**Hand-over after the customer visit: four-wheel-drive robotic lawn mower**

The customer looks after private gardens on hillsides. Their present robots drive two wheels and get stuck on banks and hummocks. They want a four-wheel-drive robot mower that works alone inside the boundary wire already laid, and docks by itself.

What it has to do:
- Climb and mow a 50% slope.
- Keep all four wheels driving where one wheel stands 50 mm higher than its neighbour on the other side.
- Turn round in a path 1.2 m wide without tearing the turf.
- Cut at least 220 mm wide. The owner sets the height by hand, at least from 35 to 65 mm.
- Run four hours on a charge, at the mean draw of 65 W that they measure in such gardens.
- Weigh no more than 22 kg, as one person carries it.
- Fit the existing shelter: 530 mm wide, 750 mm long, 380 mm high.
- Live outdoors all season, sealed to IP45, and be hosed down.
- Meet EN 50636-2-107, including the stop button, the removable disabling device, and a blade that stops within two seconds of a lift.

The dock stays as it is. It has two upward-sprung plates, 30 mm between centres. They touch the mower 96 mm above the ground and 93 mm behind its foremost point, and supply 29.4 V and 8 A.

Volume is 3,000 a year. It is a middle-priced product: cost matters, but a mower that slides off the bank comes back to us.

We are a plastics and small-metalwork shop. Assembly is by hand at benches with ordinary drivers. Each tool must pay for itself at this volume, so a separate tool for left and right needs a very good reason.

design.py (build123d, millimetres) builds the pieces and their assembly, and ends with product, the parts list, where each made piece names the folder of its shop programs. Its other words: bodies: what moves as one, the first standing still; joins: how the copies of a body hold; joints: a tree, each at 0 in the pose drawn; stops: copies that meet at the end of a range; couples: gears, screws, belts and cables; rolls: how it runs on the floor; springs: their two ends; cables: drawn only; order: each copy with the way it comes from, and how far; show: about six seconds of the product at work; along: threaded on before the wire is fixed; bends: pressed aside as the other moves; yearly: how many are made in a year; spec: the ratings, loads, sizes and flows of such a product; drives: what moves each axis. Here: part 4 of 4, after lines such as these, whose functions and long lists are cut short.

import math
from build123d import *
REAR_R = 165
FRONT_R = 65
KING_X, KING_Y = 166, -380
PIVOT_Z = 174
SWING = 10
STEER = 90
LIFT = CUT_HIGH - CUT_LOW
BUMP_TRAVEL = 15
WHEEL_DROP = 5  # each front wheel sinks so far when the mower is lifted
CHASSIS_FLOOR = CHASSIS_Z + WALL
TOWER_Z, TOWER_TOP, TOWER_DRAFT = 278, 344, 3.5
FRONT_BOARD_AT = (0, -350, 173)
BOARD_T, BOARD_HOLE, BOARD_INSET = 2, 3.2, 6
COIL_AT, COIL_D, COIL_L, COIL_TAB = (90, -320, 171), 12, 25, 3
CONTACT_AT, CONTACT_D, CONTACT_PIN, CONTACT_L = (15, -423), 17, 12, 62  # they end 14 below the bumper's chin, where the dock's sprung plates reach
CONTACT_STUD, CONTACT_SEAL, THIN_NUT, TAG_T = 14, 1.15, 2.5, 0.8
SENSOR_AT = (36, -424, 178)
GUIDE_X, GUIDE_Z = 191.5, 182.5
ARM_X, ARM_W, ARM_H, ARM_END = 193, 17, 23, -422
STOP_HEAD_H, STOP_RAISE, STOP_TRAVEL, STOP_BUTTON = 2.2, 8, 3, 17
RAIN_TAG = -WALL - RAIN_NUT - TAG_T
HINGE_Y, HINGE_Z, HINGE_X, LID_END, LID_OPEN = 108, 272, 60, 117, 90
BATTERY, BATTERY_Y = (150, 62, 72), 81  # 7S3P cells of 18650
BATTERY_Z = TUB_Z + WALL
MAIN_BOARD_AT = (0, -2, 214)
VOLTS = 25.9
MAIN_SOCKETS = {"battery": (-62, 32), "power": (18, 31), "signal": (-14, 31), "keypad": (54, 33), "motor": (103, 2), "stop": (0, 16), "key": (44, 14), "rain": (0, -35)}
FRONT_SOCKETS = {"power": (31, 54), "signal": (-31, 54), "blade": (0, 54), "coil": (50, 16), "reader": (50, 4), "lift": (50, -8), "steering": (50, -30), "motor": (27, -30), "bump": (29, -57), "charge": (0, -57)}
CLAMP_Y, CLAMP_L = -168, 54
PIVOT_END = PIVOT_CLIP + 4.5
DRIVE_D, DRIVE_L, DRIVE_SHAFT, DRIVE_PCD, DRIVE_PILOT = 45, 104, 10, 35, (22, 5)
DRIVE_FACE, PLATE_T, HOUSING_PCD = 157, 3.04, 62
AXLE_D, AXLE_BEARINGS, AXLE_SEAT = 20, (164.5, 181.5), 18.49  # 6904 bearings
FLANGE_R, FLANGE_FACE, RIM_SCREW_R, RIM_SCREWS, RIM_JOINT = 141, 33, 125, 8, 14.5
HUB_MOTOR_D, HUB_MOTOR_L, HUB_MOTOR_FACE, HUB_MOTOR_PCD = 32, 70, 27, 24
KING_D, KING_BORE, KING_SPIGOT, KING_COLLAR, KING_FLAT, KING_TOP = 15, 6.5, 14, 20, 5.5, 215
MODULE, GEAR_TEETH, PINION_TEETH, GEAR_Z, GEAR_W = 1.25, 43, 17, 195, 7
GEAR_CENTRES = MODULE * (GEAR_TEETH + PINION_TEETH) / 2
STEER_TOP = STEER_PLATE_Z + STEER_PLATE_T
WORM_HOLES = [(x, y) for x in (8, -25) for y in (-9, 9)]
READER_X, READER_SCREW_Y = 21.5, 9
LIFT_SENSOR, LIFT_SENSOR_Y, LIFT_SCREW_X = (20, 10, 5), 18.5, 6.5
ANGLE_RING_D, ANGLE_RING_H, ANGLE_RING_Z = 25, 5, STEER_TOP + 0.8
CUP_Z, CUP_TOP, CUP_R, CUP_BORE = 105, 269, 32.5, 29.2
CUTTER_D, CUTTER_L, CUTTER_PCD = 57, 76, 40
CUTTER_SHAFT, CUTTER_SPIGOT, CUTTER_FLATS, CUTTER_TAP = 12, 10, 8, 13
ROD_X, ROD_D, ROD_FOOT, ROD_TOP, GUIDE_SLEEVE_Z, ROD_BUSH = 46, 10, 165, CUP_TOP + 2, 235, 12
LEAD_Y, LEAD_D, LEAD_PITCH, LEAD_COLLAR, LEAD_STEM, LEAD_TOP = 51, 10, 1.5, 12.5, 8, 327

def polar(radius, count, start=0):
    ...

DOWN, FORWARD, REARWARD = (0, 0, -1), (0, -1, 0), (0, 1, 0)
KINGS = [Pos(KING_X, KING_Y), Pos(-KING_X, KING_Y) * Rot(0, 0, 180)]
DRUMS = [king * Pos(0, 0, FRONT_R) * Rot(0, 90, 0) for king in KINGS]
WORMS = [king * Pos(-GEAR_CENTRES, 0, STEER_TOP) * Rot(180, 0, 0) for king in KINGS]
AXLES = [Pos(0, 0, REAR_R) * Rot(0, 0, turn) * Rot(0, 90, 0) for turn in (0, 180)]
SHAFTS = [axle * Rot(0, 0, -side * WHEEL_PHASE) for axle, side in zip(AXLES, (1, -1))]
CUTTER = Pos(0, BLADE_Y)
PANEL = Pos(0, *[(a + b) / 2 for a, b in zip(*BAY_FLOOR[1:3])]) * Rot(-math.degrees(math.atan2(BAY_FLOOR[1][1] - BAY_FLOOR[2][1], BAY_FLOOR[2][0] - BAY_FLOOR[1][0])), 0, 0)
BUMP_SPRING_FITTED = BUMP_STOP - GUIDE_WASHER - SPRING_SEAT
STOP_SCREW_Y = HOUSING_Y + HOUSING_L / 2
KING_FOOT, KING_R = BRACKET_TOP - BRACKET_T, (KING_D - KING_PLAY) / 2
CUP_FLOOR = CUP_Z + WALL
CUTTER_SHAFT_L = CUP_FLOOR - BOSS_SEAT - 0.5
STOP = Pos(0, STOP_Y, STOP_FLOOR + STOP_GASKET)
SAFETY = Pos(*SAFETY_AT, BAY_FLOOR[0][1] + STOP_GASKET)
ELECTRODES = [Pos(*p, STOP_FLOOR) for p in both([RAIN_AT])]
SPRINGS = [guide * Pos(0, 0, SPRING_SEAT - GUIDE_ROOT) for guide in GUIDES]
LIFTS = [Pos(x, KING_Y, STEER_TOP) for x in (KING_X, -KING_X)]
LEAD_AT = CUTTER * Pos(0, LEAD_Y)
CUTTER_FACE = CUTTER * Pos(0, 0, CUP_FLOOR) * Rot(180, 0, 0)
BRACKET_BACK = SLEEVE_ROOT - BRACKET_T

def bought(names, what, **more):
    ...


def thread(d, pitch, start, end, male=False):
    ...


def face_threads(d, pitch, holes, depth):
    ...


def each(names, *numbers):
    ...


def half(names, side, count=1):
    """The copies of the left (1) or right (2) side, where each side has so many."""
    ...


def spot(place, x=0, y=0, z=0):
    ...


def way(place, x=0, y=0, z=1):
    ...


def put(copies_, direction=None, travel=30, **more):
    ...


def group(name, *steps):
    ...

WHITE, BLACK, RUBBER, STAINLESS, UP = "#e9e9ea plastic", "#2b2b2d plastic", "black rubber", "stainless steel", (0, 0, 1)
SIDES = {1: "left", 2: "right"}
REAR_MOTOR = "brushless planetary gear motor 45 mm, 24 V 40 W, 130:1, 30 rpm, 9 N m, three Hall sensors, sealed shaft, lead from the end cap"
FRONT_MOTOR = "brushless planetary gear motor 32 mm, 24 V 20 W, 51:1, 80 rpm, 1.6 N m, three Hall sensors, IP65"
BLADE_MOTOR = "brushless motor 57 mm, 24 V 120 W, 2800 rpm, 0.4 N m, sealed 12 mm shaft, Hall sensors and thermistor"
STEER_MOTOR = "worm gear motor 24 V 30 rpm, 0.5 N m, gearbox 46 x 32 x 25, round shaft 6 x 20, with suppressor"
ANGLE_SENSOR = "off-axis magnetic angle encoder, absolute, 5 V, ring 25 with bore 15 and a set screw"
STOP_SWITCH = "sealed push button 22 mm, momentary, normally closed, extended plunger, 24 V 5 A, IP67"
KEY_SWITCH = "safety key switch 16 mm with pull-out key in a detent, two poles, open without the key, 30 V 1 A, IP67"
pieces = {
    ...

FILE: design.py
    **bought("Bearing spacer", "spacer tube 20 x 15.2 x 12", material="aluminium", finish="aluminium"), **bought("Axle spacer", "spacer tube 24 x 20.2 x 8", material="steel", finish="steel"),
    **bought("Lead stop washer", "large washer ISO 7093 M4, 4.3 x 12 x 1", material="stainless steel 304", finish=STAINLESS),
    **bought("Guide washer", "shim ring 8 x 14 x 1, stainless, DIN 988", material="stainless steel 304", finish=STAINLESS),
    **bought("Axle washer, Boss washer", "large washer ISO 7093 M5, 5.3 x 15 x 1.2", material="stainless steel 304", finish=STAINLESS),
    **bought("Contact terminal", "ring terminal M5 for 1.5 mm2", material="copper", finish="tin"),
    **bought("Tolerance ring", "corrugated tolerance ring for shaft 6, bore 8, 7 wide, stainless, slips at 0.9 N m", material="stainless steel 304", finish=STAINLESS, grams=0.3),
    **bought("Drum snap ring", "flat snap ring for shafts SW 40 x 1.5, groove 39 x 1.6, stainless", material="spring steel", finish=STAINLESS, flexible=True),
    **bought("Kingpin circlip", "shaft circlip DIN 471 15 x 1, groove 14.3 x 1.1", material="spring steel", finish="blackened steel", flexible=True),
    **bought("Pivot circlip", "shaft circlip DIN 471 30 x 1.5, groove 28.6 x 1.6", material="spring steel", finish="blackened steel", flexible=True),
    **bought("Axle circlip", "bore circlip DIN 472 37 x 1.5, groove 39 x 1.6", material="spring steel", finish="blackened steel", flexible=True),
    **bought("Axle seal", "rotary shaft seal 25 x 40 x 7, type AS, nbr", material="rubber", finish=RUBBER, grams=12),
    **bought("Kingpin grommet", "push-in cable grommet for a 6.5 hole and a 4 mm cable, EPDM", material="rubber", finish=RUBBER),
    **bought("Drive pin", "spring pin ISO 8752 4 x 18, heavy", material="spring steel", finish="blackened steel"),
    **bought("Hub key", "parallel key DIN 6885 A 4 x 4 x 16", material="steel C45", finish="steel"),
    **bought("Rod bush", "flanged plain bush 10 x 12 x 10, flange 18, plastic", material="filled pa6 with solid lubricant", finish="dark grey plastic"),
    **bought("Pinion bush", "flanged plain bush 6 x 8 x 6, flange 12, plastic", material="filled pa6 with solid lubricant", finish="dark grey plastic"),
    **bought("Screw bush", "flanged plain bush 8 x 10 x 5.5, flange 15, plastic", material="filled pa6 with solid lubricant", finish="dark grey plastic"),
    **bought("Pivot bush", "flanged plain bush 30 x 34 x 26, flange 42, plastic", material="filled pa6 with solid lubricant", finish="dark grey plastic", grams=9),
    **bought("Rear gearmotor", REAR_MOTOR, material="steel", finish="steel", grams=820, threads=face_threads(4, 0.7, polar(DRIVE_PCD / 2, 4), 9)),
    **bought("Rear gearmotor shaft", REAR_MOTOR, material="steel", finish="steel", grams=17),
    **bought("Front gearmotor", FRONT_MOTOR, material="steel", finish="steel", grams=290, threads=face_threads(3, 0.5, polar(HUB_MOTOR_PCD / 2, 4, 45), 7)),
    **bought("Front gearmotor shaft", FRONT_MOTOR, material="steel", finish="steel", grams=12),
    **bought("Blade motor", BLADE_MOTOR, material="aluminium", finish="aluminium", grams=780, threads=face_threads(4, 0.7, polar(CUTTER_PCD / 2, 6, 30), 9)),
    **bought("Blade motor shaft", BLADE_MOTOR, material="steel", finish="steel", grams=25, threads=[thread(5, 0.8, (0, 0, CUTTER_SHAFT_L), (0, 0, CUTTER_SHAFT_L - CUTTER_TAP))]),
    **bought("Steering motor", STEER_MOTOR, material="zinc alloy", finish="zinc alloy", grams=147, threads=face_threads(3, 0.5, WORM_HOLES, 5)),
    **bought("Steering motor shaft", STEER_MOTOR, material="steel", finish="steel", grams=10),
    **bought("Angle reader", ANGLE_SENSOR, material="PBT-GF30", finish="black plastic", grams=4),
    **bought("Angle ring", ANGLE_SENSOR, material="steel", finish="dark grey", grams=10, threads=[thread(3, 0.5, (ANGLE_RING_D / 2, 0, ANGLE_RING_H / 2), (KING_D / 2, 0, ANGLE_RING_H / 2))]),
    **bought("Ring set screw", "ISO4026 M3x6", finish=STAINLESS),
    **bought("Lift sensor", "flat inductive proximity sensor 20 x 10 x 5, side face, range 1.5 mm, PNP normally open, 5 V 5 mA", material="PBT-GF30", finish="black plastic", grams=2),
    **bought("Bump sensor", "linear Hall sensor, 50 mV/mT, potted, flange mount, 5 V 5 mA", material="PBT-GF30", finish="black plastic", grams=2),
    **bought("Boundary coil", "ferrite pick-up coil 100 mH, potted, 12 x 25, flange mount", material="ferrite", finish="black plastic", grams=12),
    **bought("Stop switch", STOP_SWITCH, material="stainless steel 304", finish=STAINLESS, grams=29, threads=[thread(22, 1, (0, 0, 0), (0, 0, -16), True)]),
    **bought("Stop plunger", STOP_SWITCH, material="stainless steel 304", finish=STAINLESS, grams=6),
    **bought("Stop switch nut", STOP_SWITCH, material="nickel brass", finish="nickel", grams=5, threads=[thread(22, 1, (0, 0, 0), (0, 0, 3))]),
    **bought("Stop switch gasket", "flat rubber washer 22 x 25 x 1, EPDM", material="rubber", finish=RUBBER),
    **bought("Key switch", KEY_SWITCH, material="PBT-GF30", finish="black plastic", grams=7, threads=[thread(16, 1, (0, 0, 0), (0, 0, -12), True)]),
    **bought("Safety key", KEY_SWITCH, material="PA6", finish="#d8232a plastic", grams=3),
    **bought("Key switch nut", KEY_SWITCH, material="nickel brass", finish="nickel", grams=3, threads=[thread(16, 1, (0, 0, 0), (0, 0, 3))]),
    **bought("Key switch gasket", "flat rubber washer 16 x 20 x 1, EPDM", material="rubber", finish=RUBBER),
    **bought("Breather", "self-adhesive vent membrane 12 mm on a PET carrier, IP67", material="PET", finish="white plastic"),
    **bought("Cap seal", "foam tape EPDM 6 x 2, self-adhesive", material="foam", finish="black foam"),
    **bought("Keypad", "membrane keypad, self-adhesive, 5 keys and 7 lamps, 5 V, flat tail of 13 ways at 1 mm", material="PET", finish="dark grey plastic", grams=9),
    **bought("Battery", "lithium-ion battery pack 25.9 V 10.35 Ah, 7S3P, with protection board and thermistor", material="lithium-ion cells", finish="blue plastic", grams=1300),
    **bought("Battery pad", "foam tape EPDM 25 x 3, self-adhesive", material="foam", finish="black foam"),
}

bodies = {"front": ["Front chassis-1"], "tower cap": each("Tower cap, Cap seal", 1), "lid": each("Lid, Lid pin", 1), "stop button": each("Stop button, Stop plunger", 1), "safety key": ["Safety key-1"]}
bodies["bumper"] = ["Bumper-1", *each("Bumper insert, Bumper guide, Guide clip, Bumper magnet", 1, 2)]
bodies["height screw"] = each("Height screw, Lead stop washer, Lead stop screw, Screw clip, Height knob, Knob screw", 1)
bodies["cutter carrier"] = [*each("Motor cup, Height nut, Height gauge, Blade motor, Cooling plate, Blade guard", 1), *each("Rod bush, Guard screw", 1, 2, 3, 4), *each("Nut screw", 1, 2), *each("Blade motor screw, Cooling plate screw", 1, 2, 3)]
bodies["blade"] = [*each("Blade motor shaft, Blade boss, Boss washer, Boss screw, Blade", 1), *each("Blade screw", 1, 2, 3, 4)]
bodies["rear"] = [*each("Rear tub, Rear gasket, Rear shell, Lid bracket, Keypad, Stop switch, Stop switch gasket, Stop switch nut, Battery, Battery pad, Battery strap, Main board, Pivot housing", 1), "Pivot seal-2",
                  *each("Key switch, Key switch gasket, Key switch nut, Breather", 1), *each("Electrode seal, Electrode nut, Electrode terminal, Electrode terminal nut", 1, 2),
                  *each("Pivot bush, Lid bracket screw, Rain electrode, Strap screw, Rear gearmotor, Drive seal, Motor plate, Axle housing, Axle circlip, Axle seal", 1, 2), *each("Shell screw, Axle bearing outer", 1, 2, 3, 4),
                  *each("Board screw, Block screw", 5, 6, 7, 8), *each("Rear gearmotor screw, Housing screw", *range(1, 9))]
joints = [
    {"name": "swing", "type": "hinge", "on": "front", "moves": "rear", "at": [0, STOP_SCREW_Y, PIVOT_Z], "axis": REARWARD, "range": [-SWING, SWING], "holds_by": "load", "lifted": True},
    {"name": "knob", "type": "hinge", "on": "front", "moves": "height screw", "at": spot(LEAD_AT, z=ROD_TOP), "axis": UP, "range": [0, 360 * LIFT / LEAD_PITCH]},
    {"name": "height", "type": "slide", "on": "front", "moves": "cutter carrier", "at": spot(CUTTER, z=CUP_TOP - 14), "axis": UP, "range": [-LIFT, 0]},
    {"name": "blade", "type": "hinge", "on": "cutter carrier", "moves": "blade", "at": spot(CUTTER_FACE), "axis": UP},
    {"name": "bump", "type": "slide", "on": "front", "moves": "bumper", "at": [0, ARM_END, GUIDE_Z], "axis": REARWARD, "range": [0, BUMP_TRAVEL]},
    {"name": "cap", "type": "slide", "on": "front", "moves": "tower cap", "at": spot(LEAD_AT, z=TOWER_TOP), "axis": UP, "range": [0, 40], "loose": True},
    {"name": "lid", "type": "hinge", "on": "rear", "moves": "lid", "at": [0, HINGE_Y, HINGE_Z], "axis": [-1, 0, 0], "range": [0, LID_OPEN], "holds_by": "hand"},
    {"name": "key", "type": "slide", "on": "rear", "moves": "safety key", "at": spot(SAFETY), "axis": UP, "range": [0, 25], "comes_out": True, "after": {"lid": LID_OPEN}, "holds_by": "hand"},
    # The switch's own spring holds the button up and brings it back
    {"name": "stop", "type": "slide", "on": "rear", "moves": "stop button", "at": spot(STOP), "axis": DOWN, "range": [0, STOP_TRAVEL], "holds_by": ["Stop switch-1", "Stop plunger-1"]},
]
couples = [{"follows": "height", "drive": "knob", "ratio": -LEAD_PITCH / 360, "between": ["Height nut-1", "Height screw-1"]}]
drives = [{"joint": "blade", "by": ["Blade motor-1", "Blade motor shaft-1"], "rated": 0.4, "peak": 0.55, "speed": 16800}]
joins = [["Front shell-1", "Top cover-1", "glue"], ["Inlay-1", "Top cover-1", "glue"], ["Badge-1", "Top cover-1", "glue"], ["Cap seal-1", "Tower cap-1", "glue"], ["Keypad-1", "Rear shell-1", "glue"], ["Battery pad-1", "Battery strap-1", "glue"],
         ["Stop button-1", "Stop plunger-1", "glue"], ["Screw bush-1", "Height bridge-1", "press"], *[[copy, "Motor cup-1", "press"] for copy in ["Height gauge-1", *each("Rod bush", 1, 2, 3, 4)]],
         ["Front gasket-1", "Front shell-1", "glue"], ["Breather-1", "Rear shell-1", "glue"], ["Lid-1", "Lid pin-1", "snap"],
         *[[magnet, "Bumper-1", "snap"] for magnet in each("Bumper magnet", 1, 2)]]
for k, side in SIDES.items():
    bodies[f"{side} swivel"] = [*half("Steering gear, Bearing spacer", k), *half("Kingpin bearing inner", k, 2)]
    bodies[f"{side} carrier"] = [*half("Kingpin, Kingpin grommet, Steering bracket, Steering fairing, Cable cover, Kingpin circlip, Angle ring, Ring set screw, Motor sleeve, Drum snap ring, Front gearmotor", k),
                                 *half("Drum bearing inner, Fairing screw, Cable cover screw", k, 2), *half("Sleeve screw, Front gearmotor screw", k, 4)]
    bodies[f"{side} pinion"] = half("Steering motor shaft, Tolerance ring, Steering pinion", k)
    bodies[f"{side} drum"] = [*half("Front gearmotor shaft, Front drum, Front tyre, Drive dome, Dome plug", k), *half("Drum bearing outer", k, 2), *half("Dome screw", k, 4)]
    bodies[f"{side} wheel"] = [*half("Rear gearmotor shaft, Rear axle, Axle spacer, Drive pin, Hub key, Rear hub, Axle washer, Axle screw, Wheel disc, Wheel plate, Rear tyre, Wheel ring, Hub cap", k),
                               *half("Axle bearing inner", k, 2), *half("Wheel screw", k, 4), *half("Rim screw", k, RIM_SCREWS)]
    joints += [
        {"name": f"{side} steering", "type": "hinge", "on": "front", "moves": f"{side} swivel", "at": spot(KINGS[k - 1], z=175), "axis": UP, "range": [-STEER, STEER]},
        # The lawn holds the wheel up. Lifted, it sinks and takes its angle ring away from the lift sensor.
        {"name": f"{side} drop", "type": "slide", "on": f"{side} swivel", "moves": f"{side} carrier", "at": spot(KINGS[k - 1], z=175), "axis": DOWN, "range": [0, WHEEL_DROP], "holds_by": "load", "lifted": True},
        {"name": f"{side} pinion", "type": "hinge", "on": "front", "moves": f"{side} pinion", "at": spot(WORMS[k - 1]), "axis": UP},
        {"name": f"{side} front wheel", "type": "hinge", "on": f"{side} carrier", "moves": f"{side} drum", "at": spot(DRUMS[k - 1]), "axis": [1, 0, 0]},
        {"name": f"{side} rear wheel", "type": "hinge", "on": "rear", "moves": f"{side} wheel", "at": spot(AXLES[k - 1], z=AXLE_BEARINGS[1]), "axis": [1, 0, 0]}]
    couples.append({"follows": f"{side} pinion", "drive": f"{side} steering", "ratio": -GEAR_TEETH / PINION_TEETH, "between": half("Steering pinion, Steering gear", k)})
    drives += [
        {"joint": f"{side} steering", "by": half("Steering motor, Steering motor shaft", k), "rated": 1.2, "peak": 1.6, "speed": 60},
        {"joint": f"{side} front wheel", "by": half("Front gearmotor, Front gearmotor shaft", k), "rated": 1.6, "peak": 3.2, "speed": 480},
        {"joint": f"{side} rear wheel", "by": half("Rear gearmotor, Rear gearmotor shaft", k), "rated": 9, "peak": 18, "speed": 180}]
    joins += [[*half(pair, k), how] for pair, how in [
        ("Kingpin, Steering bracket", "weld"), ("Tolerance ring, Steering motor shaft", "press"), ("Steering pinion, Tolerance ring", "press"), ("Front tyre, Front drum", "glue"), ("Dome plug, Drive dome", "snap"),
        ("Kingpin grommet, Kingpin", "press"), ("Hub cap, Wheel disc", "snap"), ("Axle seal, Axle housing", "press"), ("Drive pin, Rear gearmotor shaft", "press")]]
    joins += [[f"{name}-{k}", other, "press"] for name, other in [("Bumper insert", "Bumper-1"), ("Pivot bush", "Pivot housing-1"), ("Pinion bush", "Front chassis-1")]]
    joins += [[ring, seat, "press"] for name, seat in [("Kingpin bearing outer", "Front chassis-1"), ("Drum bearing outer", f"Front drum-{k}"), ("Axle bearing outer", f"Axle housing-{k}")] for ring in half(name, k, 2)]


def bearing(name, k):
    return each(f"{name} bearing outer, {name} bearing inner", k)


def rear_drive_steps(k):
    out = way(AXLES[k - 1])
    return [
        group(f"axle housing {k}", put(f"Axle housing-{k}"), put(f"Rear axle-{k}", out, 45), put(bearing("Axle", 2 * k - 1), out, 50), put(f"Axle spacer-{k}", out, 40), put(bearing("Axle", 2 * k), out, 32),
              put(f"Axle circlip-{k}", out, 22), put(f"Axle seal-{k}", out, 20)),
        group(f"rear drive {k}", put(half("Rear gearmotor, Rear gearmotor shaft", k)), put(f"Drive pin-{k}", way(SHAFTS[k - 1], 0, 1, 0), 25), put(f"Motor plate-{k}", out), put(half("Rear gearmotor screw", k, 4), out, 15),
              put(f"Drive seal-{k}", way(AXLES[k - 1], z=-1), 110), put(f"@axle housing {k}", out, 20)),
        put(f"@rear drive {k}", out, 120), put(half("Housing screw", k, 4), out, 25)]


def rear_wheel_steps(k):
    out, inward = way(AXLES[k - 1]), way(AXLES[k - 1], z=-1)
    return [
        put(f"Hub key-{k}", path=[way(SHAFTS[k - 1], 2.8, 0, 0), way(SHAFTS[k - 1], 0, 0, 25)]), put(f"Rear hub-{k}", out, 25), put(f"Axle washer-{k}", out, 10), put(f"Axle screw-{k}", out, 20),
        group(f"wheel {k}", put(f"Wheel disc-{k}"), put(f"Rear tyre-{k}", inward, 70), put(f"Wheel ring-{k}", inward, 60), put(half("Rim screw", k, RIM_SCREWS), inward, 70)),
        put(f"@wheel {k}", out, 80), put(f"Wheel plate-{k}", out, 15), put(half("Wheel screw", k, 4), out, 20), put(f"Hub cap-{k}", out, 15)]


def steering_steps(k):
    out, inward = way(DRUMS[k - 1]), way(DRUMS[k - 1], z=-1)
    return [
        group(f"drum {k}", put(f"Front drum-{k}"), put(bearing("Drum", 2 * k - 1), inward, 35), put(bearing("Drum", 2 * k), out, 35), put(f"Front tyre-{k}", inward, 95)),
        group(f"front wheel {k}", put(f"Motor sleeve-{k}"), put(half("Front gearmotor, Front gearmotor shaft", k), inward, 115), put(half("Front gearmotor screw", k, 4), out, 12),
              put(f"@drum {k}", out, 100), put(f"Drum snap ring-{k}", out, 30), put(f"Drive dome-{k}", out, 50), put(half("Dome screw", k, 4), inward, 95), put(f"Dome plug-{k}", out, 12)),
        group(f"carrier {k}", put(f"Steering bracket-{k}"), put(f"Kingpin-{k}", UP, 10), put(f"Cable cover-{k}", DOWN, 110), put(half("Cable cover screw", k, 2), DOWN, 22),
              put(f"@front wheel {k}", out, 100), put(half("Sleeve screw", k, 4), inward, 12), put(f"Steering fairing-{k}", UP, 180), put(half("Fairing screw", k, 2), UP, 10)),
        put(bearing("Kingpin", 2 * k - 1), DOWN, 15), put(f"Bearing spacer-{k}", UP, 35), put(bearing("Kingpin", 2 * k), UP, 25), put(f"Pinion bush-{k}", UP, 15),
        put(f"@carrier {k}", DOWN, 140), put(f"Steering gear-{k}", UP, 30), put(f"Kingpin circlip-{k}", UP, 16), put(f"Angle ring-{k}", UP, 12), put(f"Ring set screw-{k}", out, 10),
        group(f"pinion {k}", put(f"Steering pinion-{k}"), put(f"Tolerance ring-{k}", DOWN, 10)),
        group(f"steering motor {k}", put(f"Steering plate-{k}"), put(half("Steering motor, Steering motor shaft", k), UP, 25), put(half("Steering motor screw", k, 4), DOWN, 15), put(f"@pinion {k}", DOWN, 20),
              put(half("Angle reader, Lift sensor", k), UP, 10), put(half("Reader screw, Lift sensor screw", k, 2), UP, 12)),
        put(f"@steering motor {k}", UP, 40), put(half("Plate screw", k, 4), UP, 20), put(f"Kingpin grommet-{k}", UP, 12)]


order = [
    put("Front chassis-1"), put(each("Contact seal", 1, 2), DOWN, 10), put(each("Charging contact", 1, 2), DOWN, 20), *[put(each(name, 1, 2), UP, 40) for name in ("Contact nut", "Contact terminal", "Terminal nut")],
    put(each("Boundary coil", 1, 2), UP, 40), put(each("Coil screw", 1, 2), UP, 40),
    put(each("Bump sensor", 1, 2), UP, 25), put(each("Sensor screw", 1, 2), UP, 30), put("Nose frame-1", FORWARD, 10), put(each("Frame screw", 1, 2), FORWARD, 20),
    group("bumper", put("Bumper-1"), put(each("Bumper insert", 1, 2), REARWARD, 60), put(each("Bumper magnet", 1, 2), REARWARD, 15), put(each("Bumper guide", 1, 2), REARWARD, 60),
          put(each("Bumper spring", 1, 2), REARWARD, 95), put(each("Guide washer", 1, 2), REARWARD, 55)),
    put(each("Guide seal", 1, 2), FORWARD, 30), put("@bumper", FORWARD, 100), put(each("Guide clip", 1, 2), UP, 30),

    put("Front board-1", UP, 70), put(each("Board screw", 1, 2, 3, 4), UP, 25),
    put("Pivot clamp-1", UP, 50), put(each("Block screw", 1, 2, 3, 4), UP, 40),
    group("rear body", put("Rear tub-1"),
          group("pivot housing", put("Pivot housing-1"), put("Pivot bush-1", FORWARD), put("Pivot bush-2", REARWARD)), put("@pivot housing", UP, 100), put(each("Block screw", 5, 6, 7, 8), UP, 50),
          put("Pivot seal-2", FORWARD, 10), put("Pivot tube-1", FORWARD, 100), put("Swing stop-1", UP, 30), put("Pivot circlip-1", path=[[0, 8, 0], [0, 0, 100]]),
          *rear_drive_steps(1), *rear_drive_steps(2),
          put("Battery-1", path=[[0, 0, 16], [0, 0, 120]]), group("strap", put("Battery strap-1"), put("Battery pad-1", DOWN, 10)), put("@strap", UP, 60), put(each("Strap screw", 1, 2), UP, 30),
          put("Main board-1", UP, 40), put(each("Board screw", 5, 6, 7, 8), UP, 20), put("Pivot spacer-1", FORWARD, 120),
          group("rear shell", put("Rear shell-1"), put("Stop switch gasket-1", UP, 20), put(each("Stop switch, Stop plunger", 1), UP, 45), put("Stop switch nut-1", DOWN, 110), put("Stop button-1", UP, 15),
                put(each("Electrode seal", 1, 2), UP, 20), put(each("Rain electrode", 1, 2), UP, 25), *[put(each(name, 1, 2), DOWN, 110) for name in ("Electrode nut", "Electrode terminal", "Electrode terminal nut")],
                put("Key switch gasket-1", UP, 30), put(each("Key switch, Safety key", 1), UP, 55), put("Key switch nut-1", DOWN, 100), put("Breather-1", UP, 30),
                put("Keypad-1", UP, 45), group("hinge", put("Lid bracket-1"), put("Lid pin-1", (1, 0, 0), 150)), put("@hinge", UP, 40), put(each("Lid bracket screw", 1, 2), UP, 40), put("Lid-1", UP, 60)),
          put("Rear gasket-1", UP, 90), put("@rear shell", UP, 90), put(each("Shell screw", 1, 2, 3, 4), DOWN, 195)),
    put("Pivot seal-1", REARWARD, 10), put("@rear body", REARWARD, 90), put(each("Clamp screw", 1, 2), UP, 20),
    put(each("Guide rod", 1, 2), UP, 40), put(each("Rod screw", 1, 2), DOWN, 20),
    group("cutter carrier", put("Motor cup-1"), put(each("Rod bush", 1, 3), UP, 15), put(each("Rod bush", 2, 4), DOWN, 15), put("Height gauge-1", UP, 15), put("Height nut-1", DOWN, 20), put(each("Nut screw", 1, 2), UP, 12),
          put("Height screw-1", UP, 70), put("Lead stop washer-1", DOWN, 10), put("Lead stop screw-1", DOWN, 15), put(each("Blade motor, Blade motor shaft", 1), UP, 200), put(each("Blade motor screw", 1, 2, 3), DOWN, 15)),
    put("@cutter carrier", UP, 200), group("bridge", put("Height bridge-1"), put("Screw bush-1", UP, 10)), put("@bridge", UP, 75), put(each("Bridge screw", 1, 2), UP, 16), put("Screw clip-1", (-1, 0, 0), 15),
    put("Wiper-1", DOWN, 80), put("Deck-1", DOWN, 150), put(each("Deck screw", *range(1, 7)), DOWN, 20), put("Vent ring-1", UP, 170), put(each("Ring screw", 1, 2, 3, 4), DOWN, 20),
    *steering_steps(1), *steering_steps(2),
    group("guard", put("Blade guard-1"), put("Cooling plate-1", DOWN, 40), put(each("Guard screw", 1, 2, 3, 4), DOWN, 16)), put("@guard", DOWN, 50), put(each("Cooling plate screw", 1, 2, 3), DOWN, 16),
    put("Blade boss-1", DOWN, 25), put("Boss washer-1", DOWN, 15), put("Boss screw-1", DOWN, 22), put("Blade-1", DOWN, 15), put(each("Blade screw", 1, 2, 3, 4), DOWN, 14),
    *rear_wheel_steps(1), *rear_wheel_steps(2),
    group("hood", put("Top cover-1"), put("Front shell-1", DOWN, 50), put("Front gasket-1", DOWN, 10), put("Inlay-1", UP, 90), put("Badge-1", UP, 10)),
    put("@hood", UP, 150), put(each("Cover screw", *range(1, 9)), DOWN, 165),
    put("Screw seal-1", UP, 35), put("Height knob-1", UP, 30), put("Knob screw-1", UP, 25), group("cap", put("Tower cap-1"), put("Cap seal-1", DOWN, 12)), put("@cap", UP, 15),
]


def socket(name, side=1, front=True):
    (x, y), place = (FRONT_SOCKETS[name], FRONT_BOARD_AT) if front else (MAIN_SOCKETS[name], MAIN_BOARD_AT)
    return place[0] + side * x, place[1] + y, place[2] + BOARD_T


def drop(end, height):
    """The last two corners of a cable that comes down into its socket."""
    return (*end[:2], height), end


def cable(d, *runs):
    """Each run is a body and corners on it; the corners are bent to a radius of three diameters."""
    corners = [(body, Vector(p)) for body, *points in runs for p in points]
    ways = [(b - a).normalized() for (_, a), (_, b) in zip(corners, corners[1:])]
    through = [(*corners[0], ways[0])]
    for (body, p), u, v in zip(corners[1:], ways, ways[1:]):
        back = 3.05 * d * math.tan(math.radians(u.get_angle(v)) / 2)
        through += [(body, p - u * back, u), (body, p + v * back, v)] if back > 0.1 else [(body, p, u)]
    through.append((*corners[-1], ways[-1]))
    return {"d": d, "finish": RUBBER, "through": [[body, [round(c, 2) for c in p], [round(c, 3) for c in u]] for body, p, u in through]}


def trunk(name, d, side):
    """From the main board through the pivot tube and past the motor's well to the front board."""
    x, behind_board, before_tube, lane = side * 4, PIVOT_END + 18.4, CLAMP_Y - 18.6, side * 60
    start, end = socket(name, front=False), socket(name)
    return cable(d, ("rear", start, (*start[:2], 250), (x, behind_board + 19, 250), (x, behind_board + 19, 222), (x, behind_board, 203), (x, behind_board, PIVOT_Z)),
                 ("front", (x, before_tube, PIVOT_Z), (lane, before_tube, 180), (lane, -250, 184), (lane, -250, 224), *drop(end, 224)))


# Rails. Battery, 25.9 V (29.4 V charged), behind the main board's 25 A fuse and 30 A relay: both boards, 21.8 A with every drive at its limit, 13.4 A of it by the trunk's two pairs of 1.5 mm2.
# 5 V 1 A and 3.3 V 0.3 A from a converter on each board: sensors, keypad, logic. One pole of the safety key feeds the relay's coil: without the key nothing draws on the battery.
# Main board: two three-phase bridges (rear gearmotors, limited to 4.2 A, phases and Hall sensors in one cable each); inputs for the keypad, rain electrodes and the battery's thermistor; an accelerometer that senses tilt.
# Front board: three three-phase bridges (blade motor, limited to 8.3 A; front gearmotors, 2.1 A, down the kingpins); two H-bridges (steering motors, 0.43 A); inputs for the angle readers, bump sensors and boundary coils.
# Stop: the stop switch and the key's other pole clear a latch that drives the enable line of all bridges, which the signal trunk brings to the front; only the keypad's start key sets it again.
# Lift: a gate brakes the blade, without the controller, as soon as either lift sensor loses its ring or its lead.
# Climb: on a steep climb the nose rises on its kingpins. The controller then bridges the lift sensors by pulsing a 0.1 s timer, only while the accelerometer shows a steady slope of 30 to 60 % and the rear drives pull.
# Charge: the contacts (29.4 V 8 A) feed the trunk through a fuse, a switch, a shunt and an ideal diode; the controller opens the switch outside 0 to 45 C and when the current has tapered.
# The battery's plug is keyed, and the relay's coil lies behind a diode: it stays open if the poles are crossed.
# Leads end in latched plugs, the keypad's tail in a clamping socket. The front gearmotors' leads come with their contacts crimped on, which click into the plug after threading the kingpins. No plug is drawn
BATTERY_LEAD = (MAIN_SOCKETS["battery"][0], BATTERY_Y - 20)
cables = [
    cable(5, ("rear", (*BATTERY_LEAD, BATTERY_Z + BATTERY[2]), (*BATTERY_LEAD, 246), *drop(socket("battery", front=False), 246))),
    trunk("power", 6, 1), trunk("signal", 4, -1),
    cable(3, ("rear", spot(STOP, z=-30), spot(STOP, z=-58), *drop(socket("stop", front=False), STOP.position.Z - 58))),
    cable(3, ("rear", spot(SAFETY, z=-24), spot(SAFETY, z=-40), *drop(socket("key", front=False), SAFETY.position.Z - 40))),
    cable(1, ("rear", spot(PANEL), (0, PANEL.position.Y, 266), *drop(socket("keypad", front=False), 260))),
    cable(6, ("cutter carrier", spot(CUTTER, y=-10, z=CUP_FLOOR + CUTTER_L), spot(CUTTER, y=-10, z=CUP_TOP + 6)), ("front", *drop(socket("blade"), CUP_TOP + 6)))]
for k, side in ((1, 1), (2, -1)):
    king, lead, rain, charge, steering = KINGS[k - 1], DRIVE_FACE - DRIVE_L, socket("rain", front=False), socket("charge"), socket("steering", side)
    lift, down_leg, over_tyre, over_worm = LIFTS[k - 1], BRACKET_BACK - 2.5, KING_FOOT - 12.3, STEER_TOP + 29
    cables += [
        cable(5, ("rear", (side * lead, 0, REAR_R + 12), (side * (lead - 15.5), 0, REAR_R + 12), (side * (lead - 15.5), 0, 207.6), (side * 135, 0, 207.6), (side * 135, 0, 248), *drop(socket("motor", side, False), 248))),
        cable(1.5, ("rear", spot(ELECTRODES[k - 1], y=3.6, z=RAIN_TAG + TAG_T), spot(ELECTRODES[k - 1], y=3.6, z=-38), *drop((side * 1.25, *rain[1:]), 235))),
        cable(4, (f"{SIDES[k]} carrier", spot(king, HUB_MOTOR_FACE - HUB_MOTOR_L, 0, FRONT_R), spot(king, down_leg, 0, FRONT_R), spot(king, down_leg, 0, over_tyre), spot(king, z=over_tyre)),
              ("front", spot(king, z=over_worm), *drop(socket("motor", side), over_worm))),
        cable(3, ("front", spot(lift, side * (READER_X - 4), 13, 2.5), spot(lift, side * (READER_X - 4), 32, 2.5), spot(lift, -side * 14, 32, 8), *drop(socket("reader", side), STEER_TOP + 8))),
        cable(2.5, ("front", spot(lift, -side * LIFT_SENSOR[0] / 2, 19.5, 2.5), spot(lift, -side * 90, 19.5, 2.5), *drop(socket("lift", side), STEER_TOP + 2.5))),
        *[cable(1.5, ("front", (side * (KING_X - GEAR_CENTRES - 70.5), KING_Y + 8 * pole, STEER_TOP + 12.5), (steering[0], KING_Y + 8 * pole, STEER_TOP + 12.5), (steering[0], KING_Y + 8 * pole, 208),
                      *drop((steering[0], KING_Y + 1.25 * pole, steering[2]), 190))) for pole in (1, -1)],
        cable(2.5, ("front", (side * COIL_AT[0], COIL_AT[1], COIL_AT[2] + COIL_L), (side * COIL_AT[0], COIL_AT[1], 205), *drop(socket("coil", side), 205))),
        cable(2.5, ("front", (side * (SENSOR_AT[0] - 7), SENSOR_AT[1], SENSOR_AT[2] + 5), (side * (SENSOR_AT[0] - 7), SENSOR_AT[1], 196), *drop(socket("bump", side), 196))),
        cable(2.5, ("front", (side * CONTACT_AT[0], CONTACT_AT[1] - 5.4, CHASSIS_FLOOR + THIN_NUT + TAG_T), (side * CONTACT_AT[0], CONTACT_AT[1] - 5.4, 198), *drop((side * 2.1, *charge[1:]), 198)))]

product = {
    "name": "Four-wheel-drive robot lawn mower",
    "yearly": 3000,
    "pieces": pieces, "bodies": bodies, "joins": joins, "joints": joints, "couples": couples, "drives": drives, "cables": cables, "order": order,
    "stops": [
        {"joint": "swing", "at": SWING, "between": ["Swing stop-1", "Pivot housing-1"]}, {"joint": "swing", "at": -SWING, "between": ["Swing stop-1", "Pivot housing-1"]},
        {"joint": "height", "at": 0, "between": ["Height nut-1", "Height screw-1"]}, {"joint": "height", "at": -LIFT, "between": ["Height nut-1", "Lead stop washer-1"]},
        {"joint": "bump", "at": 0, "between": ["Guide clip-1", "Front chassis-1"]}, {"joint": "bump", "at": BUMP_TRAVEL, "between": ["Bumper-1", "Front chassis-1"]},
        {"joint": "lid", "at": 0, "between": ["Lid-1", "Rear shell-1"]}, {"joint": "lid", "at": LID_OPEN, "between": ["Lid-1", "Rear shell-1"]},
        *[{"joint": f"{side} drop", "at": 0, "between": [f"Kingpin-{k}", f"Kingpin bearing inner-{2 * k - 1}"]} for k, side in SIDES.items()],
        *[{"joint": f"{side} drop", "at": WHEEL_DROP, "between": half("Kingpin circlip, Steering gear", k)} for k, side in SIDES.items()],
        {"joint": "key", "at": 0, "between": ["Safety key-1", "Key switch-1"]}, {"joint": "stop", "at": STOP_TRAVEL, "between": ["Stop plunger-1", "Stop switch-1"]}],
    "bends": [["Wiper-1", "Motor cup-1"]],
    "springs": [{"copy": f"Bumper spring-{k}", "from": ["bumper", spot(SPRINGS[k - 1])], "to": ["front", spot(SPRINGS[k - 1], z=BUMP_SPRING_FITTED)]} for k in SIDES],
    "rolls": {"along": FORWARD, "wheels": [[f"{side} {end} wheel", f"{end.title()} tyre-{k}"] for k, side in SIDES.items() for end in ("front", "rear")]},
    "show": [
        {"move": {"knob": 360 * 25 / LEAD_PITCH, "lid": 60}, "seconds": 1},
        {"move": {"lid": 0}, "seconds": 0.4},
        {"move": {"roll": 450, "blade": 2160}, "seconds": 2, "steady": True},
        {"move": {"bump": BUMP_TRAVEL, "blade": 2520}, "seconds": 0.3},
        {"move": {"bump": 0, "roll": 250, "blade": 3600}, "seconds": 1},
        {"move": {"left steering": 60, "right steering": 40, "blade": 4680}, "seconds": 1},
        {"move": {"left steering": -40, "right steering": -60, "blade": 5760}, "seconds": 1},
        {"move": {"left steering": 0, "right steering": 0, "stop": STOP_TRAVEL}, "seconds": 0.7}],
    "spec": {"grams": 19000, "size": [474, 695, None], "volts": VOLTS, "watts": 65, "run_hours": 4, "ip": 45},
}
